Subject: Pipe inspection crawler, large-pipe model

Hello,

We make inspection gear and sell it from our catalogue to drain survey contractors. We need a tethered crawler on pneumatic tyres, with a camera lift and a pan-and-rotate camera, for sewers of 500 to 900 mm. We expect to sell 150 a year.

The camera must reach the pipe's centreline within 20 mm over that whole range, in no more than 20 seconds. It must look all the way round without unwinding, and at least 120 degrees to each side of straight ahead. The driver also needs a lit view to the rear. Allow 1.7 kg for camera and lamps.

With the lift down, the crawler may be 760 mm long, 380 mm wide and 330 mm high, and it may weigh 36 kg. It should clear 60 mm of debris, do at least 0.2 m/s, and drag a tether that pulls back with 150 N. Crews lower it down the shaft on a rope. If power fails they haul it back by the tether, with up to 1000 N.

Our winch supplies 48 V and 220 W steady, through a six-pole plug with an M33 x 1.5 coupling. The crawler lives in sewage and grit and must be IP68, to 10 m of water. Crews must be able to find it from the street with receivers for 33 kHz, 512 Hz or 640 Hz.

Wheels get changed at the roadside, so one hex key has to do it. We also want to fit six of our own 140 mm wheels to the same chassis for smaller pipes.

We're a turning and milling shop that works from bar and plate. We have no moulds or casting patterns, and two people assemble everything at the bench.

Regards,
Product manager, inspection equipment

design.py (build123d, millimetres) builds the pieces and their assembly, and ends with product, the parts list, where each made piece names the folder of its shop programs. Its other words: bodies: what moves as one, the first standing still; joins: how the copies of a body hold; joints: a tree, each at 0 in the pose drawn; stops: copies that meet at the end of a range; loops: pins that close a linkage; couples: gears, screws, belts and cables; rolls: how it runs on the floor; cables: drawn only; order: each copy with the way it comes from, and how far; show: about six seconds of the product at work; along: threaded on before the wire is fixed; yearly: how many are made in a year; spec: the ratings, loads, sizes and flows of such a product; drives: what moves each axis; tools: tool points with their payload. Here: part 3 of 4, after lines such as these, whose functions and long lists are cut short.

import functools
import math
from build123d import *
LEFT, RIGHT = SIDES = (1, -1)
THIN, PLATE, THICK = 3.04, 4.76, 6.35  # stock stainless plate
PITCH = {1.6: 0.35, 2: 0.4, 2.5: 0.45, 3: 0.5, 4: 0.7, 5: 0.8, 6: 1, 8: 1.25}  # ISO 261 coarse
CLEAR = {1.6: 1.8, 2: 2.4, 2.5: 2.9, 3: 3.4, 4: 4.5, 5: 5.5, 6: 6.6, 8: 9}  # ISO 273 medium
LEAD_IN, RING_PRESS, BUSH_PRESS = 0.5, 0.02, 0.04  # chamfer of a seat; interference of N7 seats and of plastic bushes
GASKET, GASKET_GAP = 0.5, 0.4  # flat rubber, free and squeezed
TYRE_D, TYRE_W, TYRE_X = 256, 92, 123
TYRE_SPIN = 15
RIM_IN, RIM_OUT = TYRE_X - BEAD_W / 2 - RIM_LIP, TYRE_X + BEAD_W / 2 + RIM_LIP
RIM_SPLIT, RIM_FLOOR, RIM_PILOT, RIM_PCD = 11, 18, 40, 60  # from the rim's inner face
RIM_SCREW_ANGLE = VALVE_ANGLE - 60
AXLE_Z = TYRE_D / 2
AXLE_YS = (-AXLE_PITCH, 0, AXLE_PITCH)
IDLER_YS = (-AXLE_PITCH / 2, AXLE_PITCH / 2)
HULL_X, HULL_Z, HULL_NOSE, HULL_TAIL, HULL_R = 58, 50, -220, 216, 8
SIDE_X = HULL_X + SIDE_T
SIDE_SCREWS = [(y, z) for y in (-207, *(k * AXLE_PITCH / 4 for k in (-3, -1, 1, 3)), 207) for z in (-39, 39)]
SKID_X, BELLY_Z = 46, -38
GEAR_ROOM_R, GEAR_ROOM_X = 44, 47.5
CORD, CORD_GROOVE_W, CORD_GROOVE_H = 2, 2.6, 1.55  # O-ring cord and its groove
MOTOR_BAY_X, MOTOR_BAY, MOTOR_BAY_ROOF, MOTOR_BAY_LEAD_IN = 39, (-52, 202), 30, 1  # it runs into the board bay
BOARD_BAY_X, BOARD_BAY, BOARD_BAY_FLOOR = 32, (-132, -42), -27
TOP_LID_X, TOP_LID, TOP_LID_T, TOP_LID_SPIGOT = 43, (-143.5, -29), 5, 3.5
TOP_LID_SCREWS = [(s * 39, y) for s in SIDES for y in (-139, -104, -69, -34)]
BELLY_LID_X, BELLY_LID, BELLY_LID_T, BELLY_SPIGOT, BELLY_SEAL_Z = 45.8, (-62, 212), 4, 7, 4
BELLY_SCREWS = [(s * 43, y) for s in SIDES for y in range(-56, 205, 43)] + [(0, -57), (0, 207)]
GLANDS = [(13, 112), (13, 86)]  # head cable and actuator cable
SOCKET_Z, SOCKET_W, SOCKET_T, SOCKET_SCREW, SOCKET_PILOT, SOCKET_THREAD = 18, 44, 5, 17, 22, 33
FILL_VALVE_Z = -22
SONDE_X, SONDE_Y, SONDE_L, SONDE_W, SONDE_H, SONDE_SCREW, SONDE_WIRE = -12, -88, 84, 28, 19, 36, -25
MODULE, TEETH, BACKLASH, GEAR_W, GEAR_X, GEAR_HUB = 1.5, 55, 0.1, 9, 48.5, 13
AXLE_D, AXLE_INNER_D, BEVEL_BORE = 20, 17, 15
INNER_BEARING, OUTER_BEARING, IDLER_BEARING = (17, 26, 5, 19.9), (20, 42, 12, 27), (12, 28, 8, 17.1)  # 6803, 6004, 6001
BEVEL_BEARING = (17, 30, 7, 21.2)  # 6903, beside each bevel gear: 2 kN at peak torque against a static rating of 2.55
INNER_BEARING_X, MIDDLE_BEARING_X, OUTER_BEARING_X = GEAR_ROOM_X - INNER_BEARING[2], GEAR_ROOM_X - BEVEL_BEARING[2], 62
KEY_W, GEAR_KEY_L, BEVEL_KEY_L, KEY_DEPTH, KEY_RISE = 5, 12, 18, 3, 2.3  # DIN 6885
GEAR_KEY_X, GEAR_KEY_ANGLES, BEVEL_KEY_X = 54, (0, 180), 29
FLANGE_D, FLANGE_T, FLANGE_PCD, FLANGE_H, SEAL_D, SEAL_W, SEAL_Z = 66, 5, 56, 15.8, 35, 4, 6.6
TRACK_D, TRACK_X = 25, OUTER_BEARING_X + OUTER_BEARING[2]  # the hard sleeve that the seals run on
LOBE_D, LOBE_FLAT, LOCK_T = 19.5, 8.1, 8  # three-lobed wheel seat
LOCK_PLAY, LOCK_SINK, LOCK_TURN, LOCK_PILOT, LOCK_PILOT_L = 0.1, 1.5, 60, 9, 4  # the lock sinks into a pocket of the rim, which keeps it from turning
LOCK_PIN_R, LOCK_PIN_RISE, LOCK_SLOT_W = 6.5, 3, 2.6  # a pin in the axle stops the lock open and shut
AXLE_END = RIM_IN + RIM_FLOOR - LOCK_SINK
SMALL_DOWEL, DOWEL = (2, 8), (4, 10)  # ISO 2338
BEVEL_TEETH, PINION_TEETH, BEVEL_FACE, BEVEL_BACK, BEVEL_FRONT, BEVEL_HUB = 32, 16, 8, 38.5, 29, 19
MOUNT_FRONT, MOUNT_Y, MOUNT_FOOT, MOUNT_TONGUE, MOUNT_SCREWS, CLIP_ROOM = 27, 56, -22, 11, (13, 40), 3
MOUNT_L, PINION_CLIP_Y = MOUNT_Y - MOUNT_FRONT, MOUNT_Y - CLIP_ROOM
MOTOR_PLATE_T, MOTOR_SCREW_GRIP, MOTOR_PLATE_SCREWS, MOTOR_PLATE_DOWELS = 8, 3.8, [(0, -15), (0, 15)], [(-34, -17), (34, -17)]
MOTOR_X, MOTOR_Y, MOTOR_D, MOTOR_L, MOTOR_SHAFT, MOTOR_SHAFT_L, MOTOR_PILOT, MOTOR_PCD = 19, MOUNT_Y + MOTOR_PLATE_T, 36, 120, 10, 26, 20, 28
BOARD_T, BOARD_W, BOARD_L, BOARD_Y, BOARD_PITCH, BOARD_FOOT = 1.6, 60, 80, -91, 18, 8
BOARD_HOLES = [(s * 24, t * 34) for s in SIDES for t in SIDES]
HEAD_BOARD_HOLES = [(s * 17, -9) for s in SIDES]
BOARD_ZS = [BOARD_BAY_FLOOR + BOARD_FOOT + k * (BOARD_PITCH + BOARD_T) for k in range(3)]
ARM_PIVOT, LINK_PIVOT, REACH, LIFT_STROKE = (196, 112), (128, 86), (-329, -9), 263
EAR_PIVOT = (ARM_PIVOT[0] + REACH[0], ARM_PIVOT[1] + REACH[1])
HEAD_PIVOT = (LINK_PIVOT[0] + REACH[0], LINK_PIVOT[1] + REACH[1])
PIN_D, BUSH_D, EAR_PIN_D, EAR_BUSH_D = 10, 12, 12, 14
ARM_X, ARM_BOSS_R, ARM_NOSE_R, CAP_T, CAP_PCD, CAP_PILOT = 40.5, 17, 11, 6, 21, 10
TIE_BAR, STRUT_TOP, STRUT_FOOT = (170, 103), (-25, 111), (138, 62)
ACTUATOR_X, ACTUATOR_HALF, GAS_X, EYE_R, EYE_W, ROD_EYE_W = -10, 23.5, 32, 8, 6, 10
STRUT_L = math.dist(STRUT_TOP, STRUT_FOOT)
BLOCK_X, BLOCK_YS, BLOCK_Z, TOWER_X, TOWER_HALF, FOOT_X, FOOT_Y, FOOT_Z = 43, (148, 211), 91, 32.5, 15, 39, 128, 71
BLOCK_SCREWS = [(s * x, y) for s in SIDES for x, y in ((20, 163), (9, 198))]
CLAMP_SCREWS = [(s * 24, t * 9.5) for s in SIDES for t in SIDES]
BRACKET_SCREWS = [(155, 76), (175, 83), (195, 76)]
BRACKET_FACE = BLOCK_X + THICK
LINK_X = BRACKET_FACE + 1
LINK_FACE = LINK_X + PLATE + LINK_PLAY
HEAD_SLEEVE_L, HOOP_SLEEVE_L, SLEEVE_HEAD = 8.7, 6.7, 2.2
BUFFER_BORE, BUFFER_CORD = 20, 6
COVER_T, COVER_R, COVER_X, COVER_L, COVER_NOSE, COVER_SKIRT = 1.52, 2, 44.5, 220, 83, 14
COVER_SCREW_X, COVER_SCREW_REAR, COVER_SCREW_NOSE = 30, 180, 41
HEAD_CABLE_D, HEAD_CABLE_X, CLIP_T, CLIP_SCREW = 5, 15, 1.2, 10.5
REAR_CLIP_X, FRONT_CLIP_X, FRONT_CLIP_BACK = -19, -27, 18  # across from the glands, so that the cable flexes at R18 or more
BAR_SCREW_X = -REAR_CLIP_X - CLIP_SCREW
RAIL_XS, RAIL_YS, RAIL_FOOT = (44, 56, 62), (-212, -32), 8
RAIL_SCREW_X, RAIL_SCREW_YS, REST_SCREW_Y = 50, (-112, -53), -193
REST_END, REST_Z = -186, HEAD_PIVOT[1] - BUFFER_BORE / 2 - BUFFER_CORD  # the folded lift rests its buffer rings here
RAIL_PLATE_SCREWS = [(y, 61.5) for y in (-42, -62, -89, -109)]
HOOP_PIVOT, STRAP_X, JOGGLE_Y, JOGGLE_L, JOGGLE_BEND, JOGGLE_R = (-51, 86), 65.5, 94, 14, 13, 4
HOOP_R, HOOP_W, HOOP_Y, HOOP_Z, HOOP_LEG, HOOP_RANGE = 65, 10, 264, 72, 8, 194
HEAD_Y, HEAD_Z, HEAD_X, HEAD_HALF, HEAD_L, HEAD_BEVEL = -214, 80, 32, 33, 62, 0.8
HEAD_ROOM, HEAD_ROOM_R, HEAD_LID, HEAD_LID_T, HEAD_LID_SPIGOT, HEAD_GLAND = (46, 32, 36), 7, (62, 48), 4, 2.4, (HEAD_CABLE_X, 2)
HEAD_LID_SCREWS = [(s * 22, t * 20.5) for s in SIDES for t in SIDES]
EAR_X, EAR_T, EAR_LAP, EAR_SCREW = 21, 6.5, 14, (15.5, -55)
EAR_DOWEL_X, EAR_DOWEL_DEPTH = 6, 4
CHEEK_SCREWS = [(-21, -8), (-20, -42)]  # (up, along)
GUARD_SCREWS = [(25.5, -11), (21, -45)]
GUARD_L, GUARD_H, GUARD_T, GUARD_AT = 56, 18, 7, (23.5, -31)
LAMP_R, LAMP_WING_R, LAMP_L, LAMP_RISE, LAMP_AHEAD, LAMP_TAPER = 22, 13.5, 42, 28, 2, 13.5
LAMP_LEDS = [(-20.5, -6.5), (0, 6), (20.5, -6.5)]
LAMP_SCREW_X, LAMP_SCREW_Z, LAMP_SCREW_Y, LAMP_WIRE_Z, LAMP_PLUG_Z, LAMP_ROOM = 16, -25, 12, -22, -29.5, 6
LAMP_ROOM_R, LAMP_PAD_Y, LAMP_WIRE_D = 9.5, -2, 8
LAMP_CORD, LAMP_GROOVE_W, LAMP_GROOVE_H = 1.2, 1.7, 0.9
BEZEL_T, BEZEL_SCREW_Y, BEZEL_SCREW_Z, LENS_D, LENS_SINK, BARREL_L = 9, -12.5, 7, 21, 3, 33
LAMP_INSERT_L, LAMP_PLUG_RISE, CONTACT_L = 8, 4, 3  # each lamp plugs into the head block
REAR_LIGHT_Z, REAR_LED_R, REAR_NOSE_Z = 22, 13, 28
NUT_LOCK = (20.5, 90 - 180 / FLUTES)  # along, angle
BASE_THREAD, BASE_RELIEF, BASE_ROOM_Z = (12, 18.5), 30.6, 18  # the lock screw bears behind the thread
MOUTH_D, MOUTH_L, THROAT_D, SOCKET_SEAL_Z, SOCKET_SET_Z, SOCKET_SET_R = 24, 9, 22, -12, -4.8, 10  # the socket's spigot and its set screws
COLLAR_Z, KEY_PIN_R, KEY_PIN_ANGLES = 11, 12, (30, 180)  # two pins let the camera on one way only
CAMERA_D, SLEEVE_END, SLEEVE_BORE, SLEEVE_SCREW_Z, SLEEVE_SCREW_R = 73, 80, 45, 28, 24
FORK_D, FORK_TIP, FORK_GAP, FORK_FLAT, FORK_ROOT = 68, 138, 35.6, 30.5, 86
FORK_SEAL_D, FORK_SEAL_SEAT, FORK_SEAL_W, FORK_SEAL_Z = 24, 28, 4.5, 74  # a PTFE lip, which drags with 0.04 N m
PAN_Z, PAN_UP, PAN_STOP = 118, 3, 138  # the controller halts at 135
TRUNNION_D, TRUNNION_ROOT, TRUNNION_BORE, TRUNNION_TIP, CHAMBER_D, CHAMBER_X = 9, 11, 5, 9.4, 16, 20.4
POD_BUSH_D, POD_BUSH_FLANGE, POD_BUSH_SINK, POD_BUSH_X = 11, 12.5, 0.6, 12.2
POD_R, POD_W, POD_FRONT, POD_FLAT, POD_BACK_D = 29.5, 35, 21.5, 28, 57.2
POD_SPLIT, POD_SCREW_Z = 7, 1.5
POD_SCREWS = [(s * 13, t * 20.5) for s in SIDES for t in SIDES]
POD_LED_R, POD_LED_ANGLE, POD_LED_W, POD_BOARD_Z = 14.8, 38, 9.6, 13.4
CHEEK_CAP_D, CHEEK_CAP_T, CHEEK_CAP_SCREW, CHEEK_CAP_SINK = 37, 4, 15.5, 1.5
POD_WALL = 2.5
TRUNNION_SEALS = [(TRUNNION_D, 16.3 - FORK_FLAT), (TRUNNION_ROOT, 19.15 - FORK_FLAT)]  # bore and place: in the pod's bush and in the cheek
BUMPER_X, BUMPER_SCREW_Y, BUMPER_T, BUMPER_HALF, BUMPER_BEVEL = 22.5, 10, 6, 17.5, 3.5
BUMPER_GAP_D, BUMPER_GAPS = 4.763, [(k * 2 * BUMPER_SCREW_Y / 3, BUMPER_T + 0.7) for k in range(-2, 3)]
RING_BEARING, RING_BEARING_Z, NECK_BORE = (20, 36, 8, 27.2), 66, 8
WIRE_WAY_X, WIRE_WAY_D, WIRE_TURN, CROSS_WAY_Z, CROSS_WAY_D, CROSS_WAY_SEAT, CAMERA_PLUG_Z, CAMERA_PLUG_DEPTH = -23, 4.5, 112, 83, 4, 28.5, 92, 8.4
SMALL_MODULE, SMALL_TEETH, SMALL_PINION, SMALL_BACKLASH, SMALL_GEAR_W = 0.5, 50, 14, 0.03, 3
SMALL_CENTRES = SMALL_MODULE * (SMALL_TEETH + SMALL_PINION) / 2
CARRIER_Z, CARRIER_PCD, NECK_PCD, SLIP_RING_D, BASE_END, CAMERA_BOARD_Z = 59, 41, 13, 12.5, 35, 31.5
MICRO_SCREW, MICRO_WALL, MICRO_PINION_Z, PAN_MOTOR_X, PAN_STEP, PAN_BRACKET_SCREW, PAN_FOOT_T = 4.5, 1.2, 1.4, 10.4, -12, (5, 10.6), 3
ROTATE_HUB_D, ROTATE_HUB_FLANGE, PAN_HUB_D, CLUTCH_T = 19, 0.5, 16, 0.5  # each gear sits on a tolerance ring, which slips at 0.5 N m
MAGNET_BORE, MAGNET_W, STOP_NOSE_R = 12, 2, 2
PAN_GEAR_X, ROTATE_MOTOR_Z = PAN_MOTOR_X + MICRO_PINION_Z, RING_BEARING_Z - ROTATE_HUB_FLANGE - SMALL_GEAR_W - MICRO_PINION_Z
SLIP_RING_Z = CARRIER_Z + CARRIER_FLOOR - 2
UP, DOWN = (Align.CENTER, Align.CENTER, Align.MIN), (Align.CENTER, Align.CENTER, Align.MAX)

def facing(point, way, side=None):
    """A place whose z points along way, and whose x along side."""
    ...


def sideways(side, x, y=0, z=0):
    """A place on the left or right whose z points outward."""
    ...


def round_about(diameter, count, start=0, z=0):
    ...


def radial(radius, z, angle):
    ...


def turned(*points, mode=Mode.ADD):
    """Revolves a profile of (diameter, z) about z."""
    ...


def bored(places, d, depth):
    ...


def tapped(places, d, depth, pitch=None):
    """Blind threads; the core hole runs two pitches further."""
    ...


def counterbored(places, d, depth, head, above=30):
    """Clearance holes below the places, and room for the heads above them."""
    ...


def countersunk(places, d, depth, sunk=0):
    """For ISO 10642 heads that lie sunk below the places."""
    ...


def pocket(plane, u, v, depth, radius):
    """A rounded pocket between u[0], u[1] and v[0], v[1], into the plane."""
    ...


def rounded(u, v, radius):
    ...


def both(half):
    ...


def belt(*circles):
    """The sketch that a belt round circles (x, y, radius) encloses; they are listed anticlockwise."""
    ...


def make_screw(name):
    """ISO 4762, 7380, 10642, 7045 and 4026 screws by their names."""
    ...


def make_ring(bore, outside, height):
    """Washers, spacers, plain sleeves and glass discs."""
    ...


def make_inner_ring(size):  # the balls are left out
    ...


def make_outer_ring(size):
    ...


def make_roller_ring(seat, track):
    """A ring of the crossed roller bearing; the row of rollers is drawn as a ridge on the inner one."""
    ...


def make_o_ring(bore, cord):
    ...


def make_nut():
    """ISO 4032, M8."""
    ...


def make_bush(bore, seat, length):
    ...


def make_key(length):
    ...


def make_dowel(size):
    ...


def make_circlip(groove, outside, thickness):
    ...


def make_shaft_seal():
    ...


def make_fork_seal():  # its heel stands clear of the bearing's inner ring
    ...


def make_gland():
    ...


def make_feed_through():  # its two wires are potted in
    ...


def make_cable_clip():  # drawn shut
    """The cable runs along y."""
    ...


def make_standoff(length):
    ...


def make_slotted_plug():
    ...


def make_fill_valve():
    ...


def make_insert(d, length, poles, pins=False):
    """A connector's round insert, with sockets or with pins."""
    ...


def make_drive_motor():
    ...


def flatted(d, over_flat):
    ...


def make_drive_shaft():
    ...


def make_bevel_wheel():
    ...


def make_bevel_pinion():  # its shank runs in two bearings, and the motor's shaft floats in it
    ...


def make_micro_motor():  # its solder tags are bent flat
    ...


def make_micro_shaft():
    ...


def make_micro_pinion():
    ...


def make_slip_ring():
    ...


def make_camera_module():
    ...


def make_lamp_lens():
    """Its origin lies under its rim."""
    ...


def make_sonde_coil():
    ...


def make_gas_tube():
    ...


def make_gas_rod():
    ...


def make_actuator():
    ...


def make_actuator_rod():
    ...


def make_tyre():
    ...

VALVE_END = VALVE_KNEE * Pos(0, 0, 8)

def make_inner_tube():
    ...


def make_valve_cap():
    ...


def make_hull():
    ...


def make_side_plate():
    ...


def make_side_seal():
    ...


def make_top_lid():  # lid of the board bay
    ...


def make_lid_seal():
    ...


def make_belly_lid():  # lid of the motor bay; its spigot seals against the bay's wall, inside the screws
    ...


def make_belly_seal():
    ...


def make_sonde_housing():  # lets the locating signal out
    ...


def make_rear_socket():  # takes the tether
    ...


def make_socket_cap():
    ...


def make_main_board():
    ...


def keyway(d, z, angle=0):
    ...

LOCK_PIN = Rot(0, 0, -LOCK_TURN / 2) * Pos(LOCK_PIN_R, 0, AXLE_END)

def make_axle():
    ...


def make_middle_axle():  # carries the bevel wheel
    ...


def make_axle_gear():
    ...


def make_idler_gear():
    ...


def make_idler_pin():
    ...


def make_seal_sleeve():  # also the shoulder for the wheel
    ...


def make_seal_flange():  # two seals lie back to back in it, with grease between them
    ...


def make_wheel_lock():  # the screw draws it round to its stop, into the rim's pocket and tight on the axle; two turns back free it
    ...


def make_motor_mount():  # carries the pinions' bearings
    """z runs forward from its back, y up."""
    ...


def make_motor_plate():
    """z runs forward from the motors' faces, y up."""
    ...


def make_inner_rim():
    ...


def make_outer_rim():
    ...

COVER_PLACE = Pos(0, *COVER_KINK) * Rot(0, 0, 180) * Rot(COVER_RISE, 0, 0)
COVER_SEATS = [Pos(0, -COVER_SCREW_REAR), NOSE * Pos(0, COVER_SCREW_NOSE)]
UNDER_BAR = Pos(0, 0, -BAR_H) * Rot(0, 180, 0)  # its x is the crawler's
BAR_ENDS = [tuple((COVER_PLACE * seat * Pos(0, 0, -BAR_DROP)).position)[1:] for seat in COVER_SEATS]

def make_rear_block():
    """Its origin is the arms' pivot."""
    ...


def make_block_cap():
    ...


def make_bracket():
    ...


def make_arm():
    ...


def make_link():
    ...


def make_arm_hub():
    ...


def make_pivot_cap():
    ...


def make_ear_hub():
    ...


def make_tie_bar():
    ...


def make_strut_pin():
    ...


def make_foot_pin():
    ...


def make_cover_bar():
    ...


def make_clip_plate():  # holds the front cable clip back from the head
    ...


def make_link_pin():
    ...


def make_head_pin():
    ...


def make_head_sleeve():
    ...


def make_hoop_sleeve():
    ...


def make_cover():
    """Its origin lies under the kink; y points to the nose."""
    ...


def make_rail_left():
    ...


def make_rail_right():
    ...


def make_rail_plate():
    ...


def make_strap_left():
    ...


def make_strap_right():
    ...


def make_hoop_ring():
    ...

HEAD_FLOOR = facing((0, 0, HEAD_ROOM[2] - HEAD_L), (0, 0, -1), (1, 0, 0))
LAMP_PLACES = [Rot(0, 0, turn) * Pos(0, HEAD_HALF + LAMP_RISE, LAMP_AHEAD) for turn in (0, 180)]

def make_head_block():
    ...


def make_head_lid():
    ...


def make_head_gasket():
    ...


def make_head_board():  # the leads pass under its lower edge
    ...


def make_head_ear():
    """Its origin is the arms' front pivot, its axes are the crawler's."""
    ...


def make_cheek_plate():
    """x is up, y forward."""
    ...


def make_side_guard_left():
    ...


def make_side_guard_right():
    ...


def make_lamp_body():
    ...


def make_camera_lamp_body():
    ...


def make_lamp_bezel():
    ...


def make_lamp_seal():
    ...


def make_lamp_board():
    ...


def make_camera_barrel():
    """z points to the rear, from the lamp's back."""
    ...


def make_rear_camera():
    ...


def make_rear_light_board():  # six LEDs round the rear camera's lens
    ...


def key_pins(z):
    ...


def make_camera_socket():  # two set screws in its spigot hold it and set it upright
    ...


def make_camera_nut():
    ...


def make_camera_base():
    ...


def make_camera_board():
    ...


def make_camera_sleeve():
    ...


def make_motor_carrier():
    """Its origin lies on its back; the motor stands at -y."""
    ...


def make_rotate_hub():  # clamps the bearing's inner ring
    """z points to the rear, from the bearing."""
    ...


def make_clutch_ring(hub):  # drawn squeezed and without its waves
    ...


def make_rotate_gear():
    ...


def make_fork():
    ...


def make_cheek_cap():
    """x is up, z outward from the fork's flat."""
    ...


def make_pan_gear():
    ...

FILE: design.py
def make_pan_hub():  # the left bush centres it; its nose meets the pan bracket at each end of the swing
    """z is the pod's x, and its nose points ahead."""
    floor, end = POD_BUSH_X - 0.2, PAN_GEAR_X + SMALL_GEAR_W
    nose = (PAN_STEP + PAN_FOOT_T + STOP_NOSE_R) / math.cos(math.radians(PAN_STOP))
    with BuildPart() as hub:
        turned((0, TRUNNION_TIP - MAGNET_W), (MAGNET_BORE - 0.05, TRUNNION_TIP - MAGNET_W), (MAGNET_BORE - 0.05, TRUNNION_TIP), (PAN_HUB_D, TRUNNION_TIP), (PAN_HUB_D, end - 0.3), (PAN_HUB_D - 0.6, end),
               (POD_BUSH_D + 0.9, end), (POD_BUSH_D + 0.1, end - 0.4), (POD_BUSH_D + 0.1, floor), (0, floor))
        extrude(Plane.XY.offset(TRUNNION_TIP) * belt((0, 0, PAN_HUB_D / 2), (-nose, 0, STOP_NOSE_R)), PAN_MOTOR_X + MICRO_WALL - TRUNNION_TIP, dir=(0, 0, 1))
        extrude(flatted(TRUNNION_D, TRUNNION_D - 0.98), end, mode=Mode.SUBTRACT)
    return hub.part


def make_pod_bush():  # the trunnion bears on 3.3 mm of it inside the seal, and its flange takes the thrust
    """z is the distance from the pod's middle."""
    seat, face, d = POD_W / 2 - POD_BUSH_SINK, FORK_GAP / 2 - 0.1, POD_BUSH_D - 0.03
    with BuildPart() as bush:
        turned((TRUNNION_D, POD_BUSH_X), (d - 1, POD_BUSH_X), (d, POD_BUSH_X + 0.5), (d, seat), (POD_BUSH_FLANGE - 0.1, seat), (POD_BUSH_FLANGE - 0.1, face), (TRUNNION_D + 0.6, face), (TRUNNION_D, face - 0.6))
    return bush.part


def make_bumper():
    """Its origin lies between its screws; x points away from the pod."""
    inner = FORK_GAP / 2 - BUMPER_X
    with BuildPart() as bumper:
        with BuildSketch():
            with BuildLine():
                Polyline((3, BUMPER_HALF), (inner, BUMPER_HALF), (inner, -BUMPER_HALF), (3, -BUMPER_HALF))
                ThreePointArc((3, -BUMPER_HALF), (FORK_FLAT - BUMPER_X - 0.5, 0), (3, BUMPER_HALF))
            make_face()
        extrude(amount=BUMPER_T, dir=(0, 0, 1))
        chamfer(bumper.faces().sort_by(Axis.Z)[-1].edges().filter_by(GeomType.CIRCLE), BUMPER_BEVEL)
        with Locations(*[sideways(LEFT, 0, *gap) for gap in BUMPER_GAPS]):
            Cylinder(BUMPER_GAP_D / 2, 20, mode=Mode.SUBTRACT)  # gaps between the teeth
        counterbored([Pos(0, s * BUMPER_SCREW_Y, 3.5) for s in SIDES], 2, 3.5, 4.2)
    return bumper.part


def pod_flats():
    Box(POD_W, 2 * POD_FLAT, 4 * POD_R, mode=Mode.INTERSECT)


def pod_room():
    return rounded(both(POD_W / 2 - POD_WALL), both(15), 2.5)


def make_pod():
    """Its origin is the pan axis."""
    with BuildPart() as pod:
        turned((0, -27.5), (20, -27.5), (40, -21.5), (POD_BACK_D, -6), (POD_BACK_D, POD_SPLIT), (0, POD_SPLIT))
        pod_flats()
        extrude(Plane.XY.offset(PAN_STEP) * pod_room(), 30, mode=Mode.SUBTRACT)  # room for the pan drive
        pocket(Plane.XY, both(POD_W / 2 - POD_WALL), both(8), SMALL_CENTRES + 5.5, 3.25)
        bored([sideways(LEFT, POD_W / 2)], POD_BUSH_D, POD_W)  # seats of the bushes
        bored([sideways(s, POD_W / 2) for s in SIDES], POD_BUSH_FLANGE, POD_BUSH_SINK)
        for s in SIDES:
            tapped([Pos(PAN_BRACKET_SCREW[0], s * PAN_BRACKET_SCREW[1], PAN_STEP)], 2, 4.7)
        counterbored([facing((x, y, POD_SCREW_Z), (0, 0, -1)) for x, y in POD_SCREWS], 2, POD_SPLIT, 4.3)
    return pod.part


def led_windows(play=0.0):
    with BuildSketch() as windows:
        for middle in (90, 270):
            with BuildLine(mode=Mode.PRIVATE) as arc:
                CenterArc((0, 0), POD_LED_R, middle - POD_LED_ANGLE, 2 * POD_LED_ANGLE)
            SlotArc(arc.edge(), POD_LED_W - 2 * play)
    return windows.sketch


def pod_board_room(play=0.0):
    with BuildSketch() as room:
        Circle(20.5 - play)
        Rectangle(POD_W - 5 - 2 * play, 50, mode=Mode.INTERSECT)
        fillet([v for v in room.vertices() if abs(v.Y) > 1], 4)
    return room.sketch


def make_pod_face():
    back = POD_SPLIT + GASKET_GAP
    with BuildPart() as face:
        with BuildSketch(Plane.XZ):
            Circle(POD_R)
            add(rounded((0, POD_R), (back, POD_FRONT), 0), mode=Mode.INTERSECT)
        revolve(axis=Axis.Z)
        pod_flats()
        extrude(pod_board_room(), POD_BOARD_Z + BOARD_T, mode=Mode.SUBTRACT)  # room for the board
        extrude(led_windows(), POD_FRONT, mode=Mode.SUBTRACT)
        bored([Pos(0, 0, POD_FRONT)], 12.1, POD_FRONT)
        bored([Pos(0, 0, POD_FRONT)], 18, 2.5)
        tapped([facing((x, y, back), (0, 0, -1)) for x, y in POD_SCREWS], 2, 4.7)
    return face.part


def make_pod_gasket():
    with BuildPart() as gasket:
        Cylinder(POD_BACK_D / 2, GASKET, align=UP)
        pod_flats()
        extrude(pod_room(), GASKET, mode=Mode.SUBTRACT)
        bored([Pos(x, y, GASKET) for x, y in POD_SCREWS], CLEAR[2], GASKET)
    return gasket.part


def make_led_window():
    with BuildPart() as window:
        extrude(led_windows(0.15).faces().sort_by(Axis.Y)[-1], 3)
    return window.part


def make_lens_ring():
    with BuildPart() as ring:
        turned((14.1, 0), (17.95, 0), (17.95, 2.9), (17, 3.4), (14.6, 3.4), (12.6, 2.4), (12.6, 1.5), (14.1, 1.5))
    return ring.part


def make_pod_board():
    with BuildPart() as board:
        extrude(pod_board_room(0.3), BOARD_T)
        bored([Pos(0, 0, BOARD_T)], 12.6, BOARD_T)
    return board.part


def make_pan_bracket():
    """In the pod's coordinates."""
    (x, y), face = PAN_BRACKET_SCREW, PAN_MOTOR_X + MICRO_WALL
    with BuildPart() as bracket:
        extrude(Plane.XY.offset(PAN_STEP) * rounded((x - 2.5, face), both(y + 2.5), 0), PAN_FOOT_T)  # its edge keeps the pan gear on
        extrude(Plane.YZ.offset(PAN_MOTOR_X) * rounded(both(7.5), (-SMALL_CENTRES - 5, PAN_STEP), 0), MICRO_WALL)
        pocket(Plane.XY, (-5, PAN_MOTOR_X), both(8), 20, 1.7)
        bored([sideways(LEFT, face, 0, -SMALL_CENTRES)], 4.2, MICRO_WALL)
        countersunk([sideways(LEFT, face, s * MICRO_SCREW, -SMALL_CENTRES) for s in SIDES], 1.6, MICRO_WALL)
        bored([Pos(x, s * y, PAN_STEP + PAN_FOOT_T) for s in SIDES], 2.2, PAN_FOOT_T)
    return bracket.part


# ---------------------------------------------------------------- where the pieces sit; z from the axles

HULL = Pos(0, 0, AXLE_Z)

AXLES = [(s, y) for s in SIDES for y in AXLE_YS]
WHEELS = [(s, y) for s, y in AXLES if y]
IDLERS = [(s, y) for s in SIDES for y in IDLER_YS]
HEAD = facing((0, HEAD_Y, HEAD_Z), (0, -1, 0), (1, 0, 0))
POD = HEAD * Pos(0, PAN_UP, PAN_Z)
LAMPS = [HEAD * place for place in LAMP_PLACES]
BARREL = LAMPS[0] * facing((0, 0, -LAMP_L), (0, 0, -1))
HEAD_BACK = HEAD * facing((0, 0, -HEAD_L), (0, 0, -1), (1, 0, 0))
HEAD_BOARD = HEAD * HEAD_FLOOR * Pos(0, 0, BOARD_FOOT)
SOCKET = facing((0, HULL_TAIL, SOCKET_Z), (0, 1, 0), (1, 0, 0))
BELLY = Pos(0, 0, BELLY_Z)
SONDE = Pos(SONDE_X, SONDE_Y, HULL_Z + TOP_LID_T)
MOUNT = facing((0, MOUNT_Y, 0), (0, -1, 0), (1, 0, 0))
MOTOR_PLATE = MOUNT * Pos(0, 0, -MOTOR_PLATE_T)
MOTORS = [MOTOR_PLATE * Pos(s * MOTOR_X, 0) * Rot(0, 0, 180) for s in SIDES]
PINIONS = [facing((s * MOTOR_X, 0, 0), (0, 1, 0), (1, 0, 0)) for s in SIDES]
PINION_BEARINGS = [p * Pos(0, 0, y) for p in PINIONS for y in (MOUNT_FRONT, PINION_CLIP_Y - BEVEL_BEARING[2])]
RIMS = [sideways(s, RIM_IN, y) for s, y in WHEELS]
VALVES = [sideways(s, TYRE_X, y) * VALVE_END for s, y in WHEELS]
LOCKS = [sideways(s, AXLE_END, y) * Rot(0, 0, -LOCK_TURN) for s, y in AXLES]
LAMP_CONTACTS = [p * facing((0, -LAMP_RISE - LAMP_PLUG_RISE, LAMP_WIRE_Z), (0, 1, 0), (1, 0, 0)) for p in LAMPS]
MICRO_MOTORS = [HEAD * Pos(0, -SMALL_CENTRES, ROTATE_MOTOR_Z), POD * facing((PAN_MOTOR_X, 0, -SMALL_CENTRES), (1, 0, 0), (0, -1, 0))]
ROTATE_HUB = HEAD * facing((0, 0, RING_BEARING_Z), (0, 0, -1), (0, 1, 0))
PAN_HUB = POD * facing((0, 0, 0), (1, 0, 0), (0, 0, -1))
CHEEK_CAPS = [HEAD * sideways(s, FORK_FLAT, PAN_UP, PAN_Z) for s in SIDES]
BUMPERS = [HEAD * Pos(s * BUMPER_X, PAN_UP, FORK_TIP) * Rot(0, 0, 90 - 90 * s) for s in SIDES]
UNDER_BARS = [COVER_PLACE * seat * UNDER_BAR for seat in COVER_SEATS]
CLIPS = [UNDER_BARS[0] * Pos(REAR_CLIP_X, 0), UNDER_BARS[1] * Pos(FRONT_CLIP_X, -FRONT_CLIP_BACK, THIN)]
STRUT_WAY = (0, (STRUT_FOOT[0] - STRUT_TOP[0]) / STRUT_L, (STRUT_FOOT[1] - STRUT_TOP[1]) / STRUT_L)


def placed(piece, *places):
    return [HULL * place * piece for place in places]


def screws(name, *places):
    return placed(make_screw(name), *places)


def pair(x, *points):
    """Left and right places that face outward, at each (y, z)."""
    return [sideways(s, x, *point) for s in SIDES for point in points or [(0, 0)]]


def plates(inner, thickness, point=(0, 0)):
    """Left and right places of a flat piece that lies the same way round on both sides."""
    return [facing((x, *point), (1, 0, 0), (0, 1, 0)) for x in (inner, -inner - thickness)]


def on_axles(x, which=AXLES):
    return [sideways(s, x, y) for s, y in which]


def strut(x, point):
    return facing((x, *point), STRUT_WAY, (1, 0, 0))


if __name__ == "__main__":
    board, gland, foot = make_main_board(), make_gland(), make_standoff(BOARD_FOOT)
    assembly = Compound(children=[
        *placed(make_hull(), Location()),  # Hull
        *placed(make_side_plate(), *pair(HULL_X)),  # Side plate
        *placed(make_side_seal(), *pair(HULL_X - CORD_GROOVE_H + CORD / 2)),  # Side seal
        *screws("ISO4762 M4x12", *pair(SIDE_X - 4.2, *SIDE_SCREWS)),  # Side plate screw
        *placed(make_top_lid(), Pos(0, 0, HULL_Z)),  # Top lid
        *placed(make_lid_seal(), Pos(0, 0, HULL_Z + CORD_GROOVE_H - CORD / 2)),  # Lid seal
        *screws("ISO7380 M3x10", *[Pos(x, y, HULL_Z + TOP_LID_T) for x, y in TOP_LID_SCREWS]),  # Top lid screw
        *placed(make_belly_lid(), BELLY),  # Belly lid
        *placed(make_belly_seal(), BELLY * Pos(0, 0, BELLY_SEAL_Z)),  # Belly seal
        *screws("ISO7380 M3x10", *[BELLY * facing((x, y, -BELLY_LID_T), (0, 0, -1)) for x, y in BELLY_SCREWS]),  # Belly screw
        *placed(make_sonde_housing(), SONDE),  # Sonde housing
        *placed(make_sonde_coil(), SONDE * facing((0, 0, 8.5), (0, 1, 0))),  # Sonde coil
        *placed(make_feed_through(), facing((SONDE_X, SONDE_Y + SONDE_WIRE, HULL_Z - TOP_LID_SPIGOT), (0, 0, -1))),  # Sonde feed-through
        *screws("ISO4762 M3x12", *[SONDE * Pos(0, s * SONDE_SCREW, 8) for s in SIDES]),  # Sonde screw
        *placed(make_rear_socket(), SOCKET),  # Rear socket
        *placed(make_o_ring(19.5, 1.5), SOCKET * Pos(0, 0, -4)),  # Rear socket seal
        *placed(make_insert(20, 12, 6), SOCKET * Pos(0, 0, 8)),  # Tether insert
        *screws("ISO4762 M4x12", *[SOCKET * Pos(s * SOCKET_SCREW, t * SOCKET_SCREW, SOCKET_T) for s in SIDES for t in SIDES]),  # Rear socket screw
        *placed(make_socket_cap(), SOCKET * Pos(0, 0, 11)),  # Socket cap
        *placed(make_fill_valve(), facing((0, HULL_TAIL, FILL_VALVE_Z), (0, 1, 0))),  # Fill valve
        *placed(gland, *[Pos(x, y, HULL_Z) * Rot(0, 0, 90) for x, y in GLANDS]),  # Hull gland
        *placed(board, *[Pos(0, BOARD_Y, z) for z in BOARD_ZS[:2]]),  # Drive board
        *placed(board, Pos(0, BOARD_Y, BOARD_ZS[2])),  # Control board
        *placed(foot, *[Pos(x, BOARD_Y + y, BOARD_BAY_FLOOR) for x, y in BOARD_HOLES]),  # Short standoff
        *placed(make_standoff(BOARD_PITCH), *[Pos(x, BOARD_Y + y, z + BOARD_T) for z in BOARD_ZS[:2] for x, y in BOARD_HOLES]),  # Standoff
        *screws("ISO7380 M3x6", *[Pos(x, BOARD_Y + y, BOARD_ZS[2] + BOARD_T) for x, y in BOARD_HOLES]),  # Board screw

        *placed(make_axle(), *on_axles(0, WHEELS)),  # Axle
        *placed(make_middle_axle(), *pair(0)),  # Middle axle
        *placed(make_axle_gear(), *on_axles(GEAR_X)),  # Axle gear
        *placed(make_key(GEAR_KEY_L), *[p * keyway(AXLE_INNER_D, GEAR_KEY_X, angle) for p in on_axles(0) for angle in GEAR_KEY_ANGLES]),  # Gear key
        *placed(make_inner_ring(INNER_BEARING), *on_axles(INNER_BEARING_X, WHEELS)),  # Inner bearing inner ring
        *placed(make_outer_ring(INNER_BEARING), *on_axles(INNER_BEARING_X, WHEELS)),  # Inner bearing outer ring
        *placed(make_inner_ring(BEVEL_BEARING), *pair(MIDDLE_BEARING_X)),  # Middle bearing inner ring
        *placed(make_outer_ring(BEVEL_BEARING), *pair(MIDDLE_BEARING_X)),  # Middle bearing outer ring
        *placed(make_inner_ring(OUTER_BEARING), *on_axles(OUTER_BEARING_X)),  # Outer bearing inner ring
        *placed(make_outer_ring(OUTER_BEARING), *on_axles(OUTER_BEARING_X)),  # Outer bearing outer ring
        *placed(make_seal_flange(), *on_axles(SIDE_X)),  # Seal flange
        *placed(make_seal_sleeve(), *on_axles(TRACK_X)),  # Seal sleeve
        *placed(make_shaft_seal(), *[p * q for p in on_axles(SIDE_X + SEAL_Z) for q in (Pos(0, 0, 2 * SEAL_W) * Rot(180, 0, 0), Location())]),  # Shaft seal
        *placed(make_o_ring(42, 1.5), *on_axles(SIDE_X + 0.6)),  # Flange seal
        *screws("ISO4762 M4x8", *[p * q for p in on_axles(SIDE_X) for q in round_about(FLANGE_PCD, 4, 45, 3)]),  # Flange screw
        *placed(make_idler_pin(), *on_axles(GEAR_ROOM_X, IDLERS)),  # Idler pin
        *placed(make_idler_gear(), *on_axles(GEAR_X, IDLERS)),  # Idler gear
        *placed(make_inner_ring(IDLER_BEARING), *on_axles(GEAR_X, IDLERS)),  # Idler bearing inner ring
        *placed(make_outer_ring(IDLER_BEARING), *on_axles(GEAR_X, IDLERS)),  # Idler bearing outer ring
        *placed(make_ring(12.1, 16, 1.5), *on_axles(GEAR_X + IDLER_BEARING[2], IDLERS)),  # Idler shim
        *placed(make_bevel_wheel(), *pair(MOTOR_X)),  # Bevel wheel
        *placed(make_key(BEVEL_KEY_L), *[p * keyway(BEVEL_BORE, BEVEL_KEY_X) for p in pair(0)]),  # Bevel key
        *placed(make_circlip(14.3, 19, 1), *pair(BEVEL_HUB - 1)),  # Bevel circlip
        *placed(make_motor_mount(), MOUNT),  # Motor mount
        *screws("ISO4762 M5x20", *[facing((0, y, MOTOR_BAY_ROOF - MOUNT_TONGUE), (0, 0, -1)) for y in MOUNT_SCREWS]),  # Mount screw
        *placed(make_motor_plate(), MOTOR_PLATE),  # Motor plate
        *placed(make_dowel(DOWEL), *[MOUNT * Pos(x, y, -DOWEL[1] / 2) for x, y in MOTOR_PLATE_DOWELS]),  # Motor plate dowel
        *screws("ISO4762 M4x14", *[MOTOR_PLATE * facing((x, y, 0), (0, 0, -1)) for x, y in MOTOR_PLATE_SCREWS]),  # Motor plate screw
        *placed(make_drive_motor(), *MOTORS),  # Drive motor
        *placed(make_drive_shaft(), *MOTORS),  # Drive motor shaft
        *screws("ISO4762 M4x10", *[p * q for p in MOTORS for q in round_about(MOTOR_PCD, 4, 45, MOTOR_SCREW_GRIP)]),  # Motor screw
        *placed(make_bevel_pinion(), *PINIONS),  # Bevel pinion
        *placed(make_inner_ring(BEVEL_BEARING), *PINION_BEARINGS),  # Pinion bearing inner ring
        *placed(make_outer_ring(BEVEL_BEARING), *PINION_BEARINGS),  # Pinion bearing outer ring
        *placed(make_circlip(16.2, 21, 1), *[p * Pos(0, 0, PINION_CLIP_Y) for p in PINIONS]),  # Pinion circlip

        *placed(make_inner_rim(), *RIMS),  # Inner rim
        *placed(make_outer_rim(), *RIMS),  # Outer rim
        *screws("ISO4762 M6x16", *[p * q for p in RIMS for q in round_about(RIM_PCD, 3, RIM_SCREW_ANGLE, RIM_FLOOR)]),  # Rim screw
        *placed(make_tyre(), *[sideways(s, TYRE_X, y) * Rot(0, 0, s * TYRE_SPIN) for s, y in WHEELS]),  # Tyre
        *placed(make_inner_tube(), *on_axles(TYRE_X, WHEELS)),  # Inner tube
        *placed(make_valve_cap(), *VALVES),  # Valve cap
        *placed(make_wheel_lock(), *LOCKS),  # Wheel lock
        *placed(make_dowel(SMALL_DOWEL), *[p * LOCK_PIN * Pos(0, 0, LOCK_PIN_RISE - SMALL_DOWEL[1]) for p in on_axles(0)]),  # Wheel lock pin
        *screws("ISO7380 M6x20", *[p * Pos(0, 0, LOCK_T - 3.5) for p in LOCKS]),  # Wheel lock screw

        *placed(make_rear_block(), Pos(0, *ARM_PIVOT)),  # Rear block
        *screws("ISO4762 M6x40", *[Pos(x, y, BLOCK_Z - 11) for x, y in BLOCK_SCREWS]),  # Rear block screw
        *placed(make_block_cap(), Pos(0, *ARM_PIVOT)),  # Block cap
        *screws("ISO4762 M4x20", *[Pos(0, *ARM_PIVOT) * Pos(x, y, 11) for x, y in CLAMP_SCREWS]),  # Block cap screw
        *placed(make_bracket(), *plates(BLOCK_X, THICK, LINK_PIVOT)),  # Link bracket
        *screws("ISO7380 M5x14", *pair(BRACKET_FACE, *BRACKET_SCREWS)),  # Bracket screw
        *placed(make_arm(), *plates(ARM_X, PLATE, ARM_PIVOT)),  # Lift arm
        *placed(make_arm_hub(), *pair(ARM_X, ARM_PIVOT)),  # Arm hub
        *placed(make_bush(PIN_D, BUSH_D, 15), *pair(TOWER_X, ARM_PIVOT)),  # Arm bush
        *placed(make_pivot_cap(), *pair(ARM_X + PLATE, ARM_PIVOT)),  # Pivot cap
        *screws("ISO10642 M4x16", *[p * q for p in pair(ARM_X + PLATE, ARM_PIVOT) for q in round_about(CAP_PCD, 3, z=CAP_T)]),  # Pivot cap screw
        *placed(make_ear_hub(), *pair(ARM_X, EAR_PIVOT)),  # Ear hub
        *placed(make_bush(EAR_PIN_D, EAR_BUSH_D, 15), *pair(EAR_X, EAR_PIVOT)),  # Ear bush
        *placed(make_tie_bar(), sideways(LEFT, 0, *TIE_BAR)),  # Tie bar
        *placed(make_strut_pin(), sideways(LEFT, 0, *STRUT_TOP)),  # Strut pin
        *screws("ISO7380 M5x12", *pair(ARM_X + PLATE, EAR_PIVOT, STRUT_TOP, TIE_BAR)),  # Arm screw
        *placed(make_cover_bar(), *[COVER_PLACE * seat for seat in COVER_SEATS]),  # Cover bar
        *screws("ISO7380 M3x10", *pair(ARM_X + PLATE, *BAR_ENDS)),  # Cover bar screw
        *placed(make_clip_plate(), UNDER_BARS[1]),  # Clip plate
        *screws("ISO7380 M4x8", *[UNDER_BARS[1] * Pos(s * BAR_SCREW_X, 0, THIN) for s in SIDES]),  # Clip plate screw
        *placed(make_cable_clip(), *CLIPS),  # Cable clip
        *screws("ISO7380 M4x8", *[p * Pos(CLIP_SCREW, 0, 2 * CLIP_T) for p in CLIPS]),  # Cable clip screw
        *placed(make_cover(), COVER_PLACE),  # Cover
        *screws("ISO7380 M4x8", *[COVER_PLACE * seat * Pos(s * COVER_SCREW_X, 0, COVER_T) for seat in COVER_SEATS for s in SIDES]),  # Cover screw
        *placed(make_link(), *plates(LINK_X, PLATE, LINK_PIVOT)),  # Lift link
        *placed(make_bush(PIN_D, BUSH_D, 5), *[p * Rot(180, 0, 0) for p in pair(LINK_X, LINK_PIVOT, HEAD_PIVOT)]),  # Link bush
        *placed(make_link_pin(), *pair(BRACKET_FACE, LINK_PIVOT)),  # Link pin
        *placed(make_nut(), *[p * Rot(180, 0, 0) for p in pair(BLOCK_X, LINK_PIVOT)]),  # Link pin nut
        *placed(make_head_sleeve(), *pair(LINK_FACE, HEAD_PIVOT)),  # Head sleeve
        *screws("ISO7380 M5x16", *pair(LINK_FACE + SLEEVE_HEAD, HEAD_PIVOT)),  # Head sleeve screw
        *placed(make_actuator(), strut(0, STRUT_TOP)),  # Lift actuator
        *placed(make_actuator_rod(), strut(ACTUATOR_X, STRUT_FOOT)),  # Lift actuator rod
        *placed(make_gas_tube(), *[strut(s * GAS_X, STRUT_TOP) for s in SIDES]),  # Gas spring
        *placed(make_gas_rod(), *[strut(s * GAS_X, STRUT_FOOT) for s in SIDES]),  # Gas spring rod
        *placed(make_ring(PIN_D, BUSH_D + BUSH_PRESS, ROD_EYE_W), *pair(ACTUATOR_HALF - ROD_EYE_W, STRUT_TOP), sideways(LEFT, ACTUATOR_X - ROD_EYE_W / 2, *STRUT_FOOT)),  # Actuator bush
        *placed(make_ring(PIN_D, BUSH_D + BUSH_PRESS, EYE_W), *pair(GAS_X - EYE_W / 2, STRUT_TOP, STRUT_FOOT)),  # Gas spring bush
        *placed(make_ring(PIN_D + 0.2, 14, 5.3), *pair(ACTUATOR_HALF + 0.1, STRUT_TOP), *pair(GAS_X + EYE_W / 2 + 0.1, STRUT_TOP)),  # Strut spacer
        *placed(make_foot_pin(), sideways(LEFT, 0, *STRUT_FOOT)),  # Foot pin
        *placed(make_circlip(9.6, 13.5, 1), *pair(FOOT_X + 0.05, STRUT_FOOT)),  # Foot pin circlip

        *placed(make_rail_left(), Pos(0, *HOOP_PIVOT)),  # Left rail
        *placed(make_rail_right(), Pos(0, *HOOP_PIVOT)),  # Right rail
        *screws("ISO10642 M4x16", *[Pos(s * RAIL_SCREW_X, y, HULL_Z + RAIL_FOOT) for s in SIDES for y in RAIL_SCREW_YS]),  # Rail screw
        *screws("ISO10642 M4x20", *[Pos(s * RAIL_SCREW_X, REST_SCREW_Y, REST_Z) for s in SIDES]),  # Rail nose screw
        *placed(make_rail_plate(), *plates(RAIL_XS[2], THIN, HOOP_PIVOT)),  # Rail plate
        *screws("ISO7380 M5x8", *pair(RAIL_XS[2] + THIN, *RAIL_PLATE_SCREWS)),  # Rail plate screw
        *placed(make_strap_left(), facing((STRAP_X + THIN, *HOOP_PIVOT), (-1, 0, 0), (0, 0, 1))),  # Left strap
        *placed(make_strap_right(), facing((-STRAP_X, *HOOP_PIVOT), (-1, 0, 0), (0, 0, 1))),  # Right strap
        *placed(make_hoop_ring(), Pos(0, HOOP_Y, HOOP_Z)),  # Hoop ring
        *placed(make_ring(PIN_D, BUSH_D + BUSH_PRESS, 3), *pair(STRAP_X, HOOP_PIVOT)),  # Hoop bush
        *placed(make_hoop_sleeve(), *pair(RAIL_XS[2] + HOOP_SLEEVE_L, HOOP_PIVOT)),  # Hoop sleeve
        *screws("ISO7380 M5x14", *pair(RAIL_XS[2] + HOOP_SLEEVE_L + SLEEVE_HEAD, HOOP_PIVOT)),  # Hoop sleeve screw

        *placed(make_head_block(), HEAD),  # Head block
        *placed(foot, *[HEAD * HEAD_FLOOR * Pos(*p) for p in HEAD_BOARD_HOLES]),  # Head standoff
        *placed(make_head_board(), HEAD_BOARD),  # Head board
        *screws("ISO7380 M3x6", *[HEAD_BOARD * Pos(x, y, BOARD_T) for x, y in HEAD_BOARD_HOLES]),  # Head board screw
        *placed(make_head_gasket(), HEAD_BACK),  # Head gasket
        *placed(make_head_lid(), HEAD_BACK * Pos(0, 0, GASKET_GAP)),  # Head lid
        *screws("ISO4762 M3x10", *[HEAD_BACK * Pos(x, y, GASKET_GAP + HEAD_LID_T) for x, y in HEAD_LID_SCREWS]),  # Head lid screw
        *placed(gland, HEAD_BACK * Pos(*HEAD_GLAND, GASKET_GAP + HEAD_LID_T)),  # Head gland
        *placed(make_head_ear(), Pos(0, *EAR_PIVOT)),  # Head ear
        *screws("ISO7380 M4x12", *[HEAD * facing((s * EAR_SCREW[0], HEAD_HALF, EAR_SCREW[1]), (0, 1, 0)) for s in SIDES]),  # Ear screw
        *placed(make_dowel(DOWEL), *[HEAD * facing((s * EAR_DOWEL_X, HEAD_HALF - EAR_T - EAR_DOWEL_DEPTH, EAR_SCREW[1]), (0, 1, 0)) for s in SIDES]),  # Ear dowel
        *placed(make_cheek_plate(), *[HEAD * p for p in plates(HEAD_X, PLATE)]),  # Cheek plate
        *screws("ISO7380 M3x10", *[HEAD * p for p in pair(HEAD_X + PLATE, *CHEEK_SCREWS)]),  # Cheek plate screw
        *placed(make_head_pin(), *pair(HEAD_X + PLATE, HEAD_PIVOT)),  # Head pin
        *placed(make_o_ring(BUFFER_BORE, BUFFER_CORD), *pair(BRACKET_FACE - BUFFER_CORD / 2, HEAD_PIVOT)),  # Buffer ring
        *placed(make_side_guard_left(), HEAD * sideways(LEFT, HEAD_X, *GUARD_AT)),  # Left guard
        *placed(make_side_guard_right(), HEAD * sideways(RIGHT, HEAD_X, *GUARD_AT)),  # Right guard
        *screws("ISO10642 M3x12", *[HEAD * p for p in pair(HEAD_X + GUARD_T, *GUARD_SCREWS)]),  # Guard screw

        *placed(make_camera_lamp_body(), LAMPS[0]),  # Upper lamp body
        *placed(make_lamp_body(), LAMPS[1]),  # Lower lamp body
        *placed(make_lamp_board(), *[p * Pos(0, 0, -LAMP_ROOM) for p in LAMPS]),  # Lamp board
        *placed(make_lamp_lens(), *[p * Pos(x, y, BEZEL_T - LENS_SINK) for p in LAMPS for x, y in LAMP_LEDS]),  # Lamp lens
        *placed(make_lamp_seal(), *[p * Pos(0, 0, LAMP_CORD / 2 - LAMP_GROOVE_H) for p in LAMPS]),  # Lamp seal
        *placed(make_lamp_bezel(), *LAMPS),  # Lamp bezel
        *screws("ISO7380 M3x12", *[p * Pos(0, BEZEL_SCREW_Y, BEZEL_SCREW_Z) for p in LAMPS]),  # Bezel screw
        *screws("ISO4762 M4x50", *[p * facing((s * LAMP_SCREW_X, LAMP_SCREW_Y, LAMP_SCREW_Z), (0, 1, 0)) for p in LAMPS for s in SIDES]),  # Lamp screw
        *placed(make_o_ring(9, 1.5), *[p * facing((0, -LAMP_RISE - 0.6, LAMP_WIRE_Z), (0, 1, 0)) for p in LAMPS]),  # Lamp foot seal
        *placed(make_insert(LAMP_WIRE_D - 0.05, LAMP_INSERT_L, 6), *[p * Pos(0, 0, -LAMP_INSERT_L) for p in LAMP_CONTACTS]),  # Lamp socket insert
        *placed(make_insert(LAMP_WIRE_D - 0.05, LAMP_INSERT_L, 6, pins=True), *[p * Pos(0, 0, LAMP_INSERT_L) * Rot(180, 0, 0) for p in LAMP_CONTACTS]),  # Lamp plug insert
        *placed(make_slotted_plug(), *[p * facing((0, LAMP_R - 2.2, LAMP_PLUG_Z), (0, 1, 0)) for p in LAMPS], HEAD * sideways(RIGHT, FORK_FLAT, 0, CAMERA_PLUG_Z) * Rot(0, 0, 70)),  # Purge plug
        *placed(make_camera_barrel(), BARREL),  # Rear camera barrel
        *placed(make_o_ring(21.5, 1.5), BARREL * Pos(0, 0, -1.2)),  # Spigot seal
        *placed(make_rear_camera(), BARREL),  # Rear camera
        *placed(make_rear_light_board(), BARREL * Pos(0, 0, REAR_LIGHT_Z)),  # Rear light board
        *placed(make_ring(10, 14, 1.5), BARREL * Pos(0, 0, REAR_NOSE_Z)),  # Glare ring
        *placed(make_ring(0, 38, 3), BARREL * Pos(0, 0, BARREL_L - 3.5)),  # Rear window

        *placed(make_camera_socket(), HEAD),  # Camera socket
        *placed(make_o_ring(19.5, 1.5), HEAD * Pos(0, 0, SOCKET_SEAL_Z)),  # Camera socket seal
        *screws("ISO4026 M6x12", *[HEAD * radial(SOCKET_SET_R + 12, SOCKET_SET_Z, s * 90) for s in SIDES]),  # Socket set screw
        *placed(make_dowel(SMALL_DOWEL), *[HEAD * p for p in key_pins(COLLAR_Z - SMALL_DOWEL[1] / 2)]),  # Camera key pin
        *placed(make_insert(13.95, 9, 10), HEAD * Pos(0, 0, -6)),  # Camera insert
        *placed(make_insert(13.95, 9, 10, pins=True), HEAD * Pos(0, 0, 12) * Rot(180, 0, 0)),  # Camera plug insert
        *placed(make_camera_nut(), HEAD),  # Camera nut
        *screws("ISO4026 M3x8", HEAD * radial(BASE_RELIEF / 2 + 8, *NUT_LOCK)),  # Nut lock screw
        *placed(make_camera_base(), HEAD),  # Camera base
        *placed(make_o_ring(17.5, 1.5), HEAD * Pos(0, 0, 6.5)),  # Base nose seal
        *placed(make_o_ring(42.5, 1.5), HEAD * Pos(0, 0, 32.5)),  # Base seal
        *placed(make_camera_board(), HEAD * Pos(0, 0, CAMERA_BOARD_Z)),  # Camera board
        *screws("ISO7045 M2x5", *[HEAD * p for p in round_about(31, 2, 90, CAMERA_BOARD_Z + BOARD_T)]),  # Camera board screw
        *placed(make_camera_sleeve(), HEAD),  # Camera sleeve
        *screws("ISO4762 M2.5x6", *[HEAD * radial(SLEEVE_SCREW_R, SLEEVE_SCREW_Z, 60 * k) for k in range(6)]),  # Sleeve screw
        *placed(make_roller_ring(RING_BEARING[0], RING_BEARING[3]), HEAD * Pos(0, 0, RING_BEARING_Z)),  # Rotate bearing inner ring
        *placed(make_roller_ring(RING_BEARING[1], RING_BEARING[3] + 0.1), HEAD * Pos(0, 0, RING_BEARING_Z)),  # Rotate bearing outer ring
        *placed(make_motor_carrier(), HEAD * Pos(0, 0, CARRIER_Z)),  # Motor carrier
        *screws("ISO4762 M2x12", *[HEAD * p * Rot(180, 0, 0) for p in round_about(CARRIER_PCD, 3, 90, CARRIER_Z)]),  # Carrier screw
        *placed(make_micro_motor(), *MICRO_MOTORS),  # Camera motor
        *placed(make_micro_shaft(), *MICRO_MOTORS),  # Camera motor shaft
        *placed(make_micro_pinion(), *[p * Pos(0, 0, MICRO_PINION_Z) for p in MICRO_MOTORS]),  # Camera pinion

        *screws("ISO10642 M1.6x2.5", *[p * q for p in MICRO_MOTORS for q in round_about(2 * MICRO_SCREW, 2, z=MICRO_WALL)]),  # Camera motor screw
        *placed(make_slip_ring(), HEAD * Pos(0, 0, SLIP_RING_Z)),  # Slip ring
        *placed(make_ring(0, 4.95, 12), HEAD * Pos(0, 0, SLIP_RING_Z - 4)),  # Slip ring rotor
        *placed(make_rotate_hub(), ROTATE_HUB),  # Rotate hub
        *placed(make_clutch_ring(ROTATE_HUB_D), ROTATE_HUB * Pos(0, 0, ROTATE_HUB_FLANGE)),  # Rotate clutch ring
        *placed(make_rotate_gear(), ROTATE_HUB * Pos(0, 0, ROTATE_HUB_FLANGE)),  # Rotate gear
        *screws("ISO10642 M2x8", *[ROTATE_HUB * p for p in round_about(NECK_PCD, 3, 90, ROTATE_HUB_FLANGE + SMALL_GEAR_W)]),  # Rotate gear screw
        *placed(make_fork(), HEAD),  # Camera fork
        *placed(make_fork_seal(), HEAD * Pos(0, 0, FORK_SEAL_Z + FORK_SEAL_W) * Rot(180, 0, 0)),  # Fork seal
        *placed(make_ring(0, WIRE_WAY_D - 0.05, 1), HEAD * Pos(WIRE_WAY_X, 0, SLEEVE_END), HEAD * sideways(RIGHT, CROSS_WAY_SEAT, 0, CROSS_WAY_Z)),  # Wire way plug
        *placed(make_cheek_cap(), *CHEEK_CAPS),  # Cheek cap
        *placed(make_o_ring(CHAMBER_D, 1.5), *[p * Pos(0, 0, -0.6) for p in CHEEK_CAPS]),  # Cheek cap seal
        *screws("ISO10642 M2x5", *[p * Pos(0, s * CHEEK_CAP_SCREW, CHEEK_CAP_SINK) for p in CHEEK_CAPS for s in SIDES]),  # Cheek cap screw
        *placed(make_pan_hub(), PAN_HUB),  # Pan hub
        *placed(make_ring(MAGNET_BORE, PAN_HUB_D, MAGNET_W), PAN_HUB * Pos(0, 0, TRUNNION_TIP - MAGNET_W)),  # Pan magnet
        *placed(make_clutch_ring(PAN_HUB_D), PAN_HUB * Pos(0, 0, PAN_GEAR_X)),  # Pan clutch ring
        *placed(make_pan_gear(), PAN_HUB * Pos(0, 0, PAN_GEAR_X)),  # Pan gear
        *placed(make_bumper(), *BUMPERS),  # Bumper
        *screws("ISO7045 M2x8", *[p * Pos(0, s * BUMPER_SCREW_Y, 3.5) for p in BUMPERS for s in SIDES]),  # Bumper screw
        *placed(make_pod(), POD),  # Pod
        *placed(make_pod_bush(), *[POD * p for p in pair(0)]),  # Pod bush
        *placed(make_o_ring(TRUNNION_D - 2, 1), *[p * Pos(0, 0, TRUNNION_SEALS[0][1]) for p in CHEEK_CAPS]),  # Trunnion seal
        *placed(make_o_ring(TRUNNION_ROOT - 2, 1), *[p * Pos(0, 0, TRUNNION_SEALS[1][1]) for p in CHEEK_CAPS]),  # Cheek seal
        *placed(make_pan_bracket(), POD),  # Pan bracket
        *screws("ISO4762 M2x6", *[POD * Pos(PAN_BRACKET_SCREW[0], s * PAN_BRACKET_SCREW[1], PAN_STEP + PAN_FOOT_T) for s in SIDES]),  # Pan bracket screw
        *placed(make_pod_gasket(), POD * Pos(0, 0, POD_SPLIT)),  # Pod gasket
        *placed(make_pod_face(), POD),  # Pod face
        *screws("ISO4762 M2x10", *[POD * facing((x, y, POD_SCREW_Z), (0, 0, -1)) for x, y in POD_SCREWS]),  # Pod screw
        *placed(make_pod_board(), POD * Pos(0, 0, POD_BOARD_Z)),  # Pod board
        *placed(make_camera_module(), POD * Pos(0, 0, 0.9)),  # Camera module
        *placed(make_led_window(), *[POD * Rot(0, 0, turn) * Pos(0, 0, POD_FRONT - 3) for turn in (0, 180)]),  # LED window
        *placed(make_ring(0, 14, 1.5), POD * Pos(0, 0, POD_FRONT - 2.5)),  # Lens window
        *placed(make_lens_ring(), POD * Pos(0, 0, POD_FRONT - 2.5)),  # Lens ring
    ])


# ---------------------------------------------------------------- the product

ALUMINIUM, STAINLESS, TURNED_STAINLESS, GEAR_STEEL, ACETAL, NITRILE = "aluminium 6061-T6", "stainless steel 304", "stainless steel 303", "alloy steel 42CrMo4", "acetal (POM)", "rubber NBR"
PALE, BLACK, BRIGHT = "#d4d4cb anodised aluminium", "#1e1e22 anodised aluminium", "stainless steel"


def made(folder, material, finish, **more):
    return {"folder": folder, "material": material, "finish": finish, **more}


def bought(name, material, finish, grams, **more):
    return {"bought": name, "material": material, "finish": finish, "grams": grams, **more}


def thread(male, d, z0, z1, pitch=None, at=(0, 0)):
    return {"male": male, "d": d, "pitch": pitch or PITCH[d], "from": [*at, z0], "to": [*at, z1]}


def copies(piece, *numbers):
    return [f"{piece}-{n}" for n in numbers]


def some(piece, last, first=1):
    return copies(piece, *range(first, last + 1))


def one(*pieces, n=1):
    return [f"{piece}-{n}" for piece in pieces]


def world(place, x=0, y=0, z=0):
    return [round(v, 2) for v in (HULL * place * Pos(x, y, z)).position]


def at(x, y, z):
    return [x, y, AXLE_Z + z]


def way(place, x=0, y=0, z=1):
    return [round(v, 4) for v in (place * Pos(x, y, z)).position - place.position]


# Screws, nuts and threaded spigots go in with medium thread locker. The wheel lock screws, which are worked in the field, have a nylon patch.
SCREWS = {
    "ISO4762 M2x6": ["Pan bracket screw"], "ISO4762 M2x10": ["Pod screw"], "ISO4762 M2x12": ["Carrier screw"], "ISO4762 M2.5x6": ["Sleeve screw"], "ISO4762 M3x10": ["Head lid screw"],
    "ISO4762 M3x12": ["Sonde screw"], "ISO4762 M4x8": ["Flange screw"], "ISO4762 M4x12": ["Side plate screw", "Rear socket screw"], "ISO4762 M4x10": ["Motor screw"], "ISO4762 M4x14": ["Motor plate screw"], "ISO4762 M4x20": ["Block cap screw"],
    "ISO4762 M4x50": ["Lamp screw"], "ISO4762 M5x20": ["Mount screw"], "ISO4762 M6x16": ["Rim screw"], "ISO4762 M6x40": ["Rear block screw"],
    "ISO7380 M3x6": ["Board screw", "Head board screw"], "ISO7380 M3x10": ["Top lid screw", "Belly screw", "Cover bar screw", "Cheek plate screw"], "ISO7380 M3x12": ["Bezel screw"], "ISO7380 M4x8": ["Cover screw", "Cable clip screw", "Clip plate screw"],
    "ISO7380 M4x12": ["Ear screw"], "ISO7380 M5x8": ["Rail plate screw"], "ISO7380 M5x12": ["Arm screw"], "ISO7380 M5x14": ["Bracket screw", "Hoop sleeve screw"], "ISO7380 M5x16": ["Head sleeve screw"], "ISO7380 M6x20": ["Wheel lock screw"],
    "ISO10642 M2x5": ["Cheek cap screw"], "ISO10642 M2x8": ["Rotate gear screw"], "ISO10642 M3x12": ["Guard screw"], "ISO10642 M4x16": ["Pivot cap screw", "Rail screw"], "ISO10642 M4x20": ["Rail nose screw"],
    "ISO7045 M2x5": ["Camera board screw"], "ISO7045 M2x8": ["Bumper screw"], "ISO4026 M6x12": ["Socket set screw"], "ISO4032 M8": ["Link pin nut"],
    "ISO2338 2x8": ["Wheel lock pin", "Camera key pin"], "ISO2338 4x10": ["Motor plate dowel", "Ear dowel"]}
O_RINGS = {"7x1": ["Trunnion seal"], "9x1": ["Cheek seal"], "16x1.5": ["Cheek cap seal"], "9x1.5": ["Lamp foot seal"], "17.5x1.5": ["Base nose seal"], "20x6": ["Buffer ring"], "19.5x1.5": ["Rear socket seal", "Camera socket seal"], "21.5x1.5": ["Spigot seal"],
           "42x1.5": ["Flange seal"], "42.5x1.5": ["Base seal"]}
DRIVE_MOTOR = "brushless planetary gear motor 36 mm, 48 V, 75 W, 100:1, 40 rpm, 8.5 N m, Hall sensors"
CAMERA_MOTOR = "micro metal gear motor N20, 12 V, 30 rpm, 0.06 N m, stall 0.22 N m at 0.2 A, shaft cut to 4.4 mm"
ACTUATOR = "sealed electric linear actuator 24 V, 25 W, 500 N, 5 mm/s, stroke 70, self-locking screw, potentiometer, IP68"
GAS_SPRING = "stainless gas spring 6/15 with screw-on eyes of bore 12, stroke 100, length 265, 80 N"
BUSH_PLASTIC = "acetal (POM) with solid lubricant", "dark grey plastic"  # keeps its size under water
RING_BEARING_NAME = "crossed roller bearing RB 2008, 20 x 36 x 8"
SLIP_RING = "capsule slip ring 12.5 mm, 12 wires, 2 A"
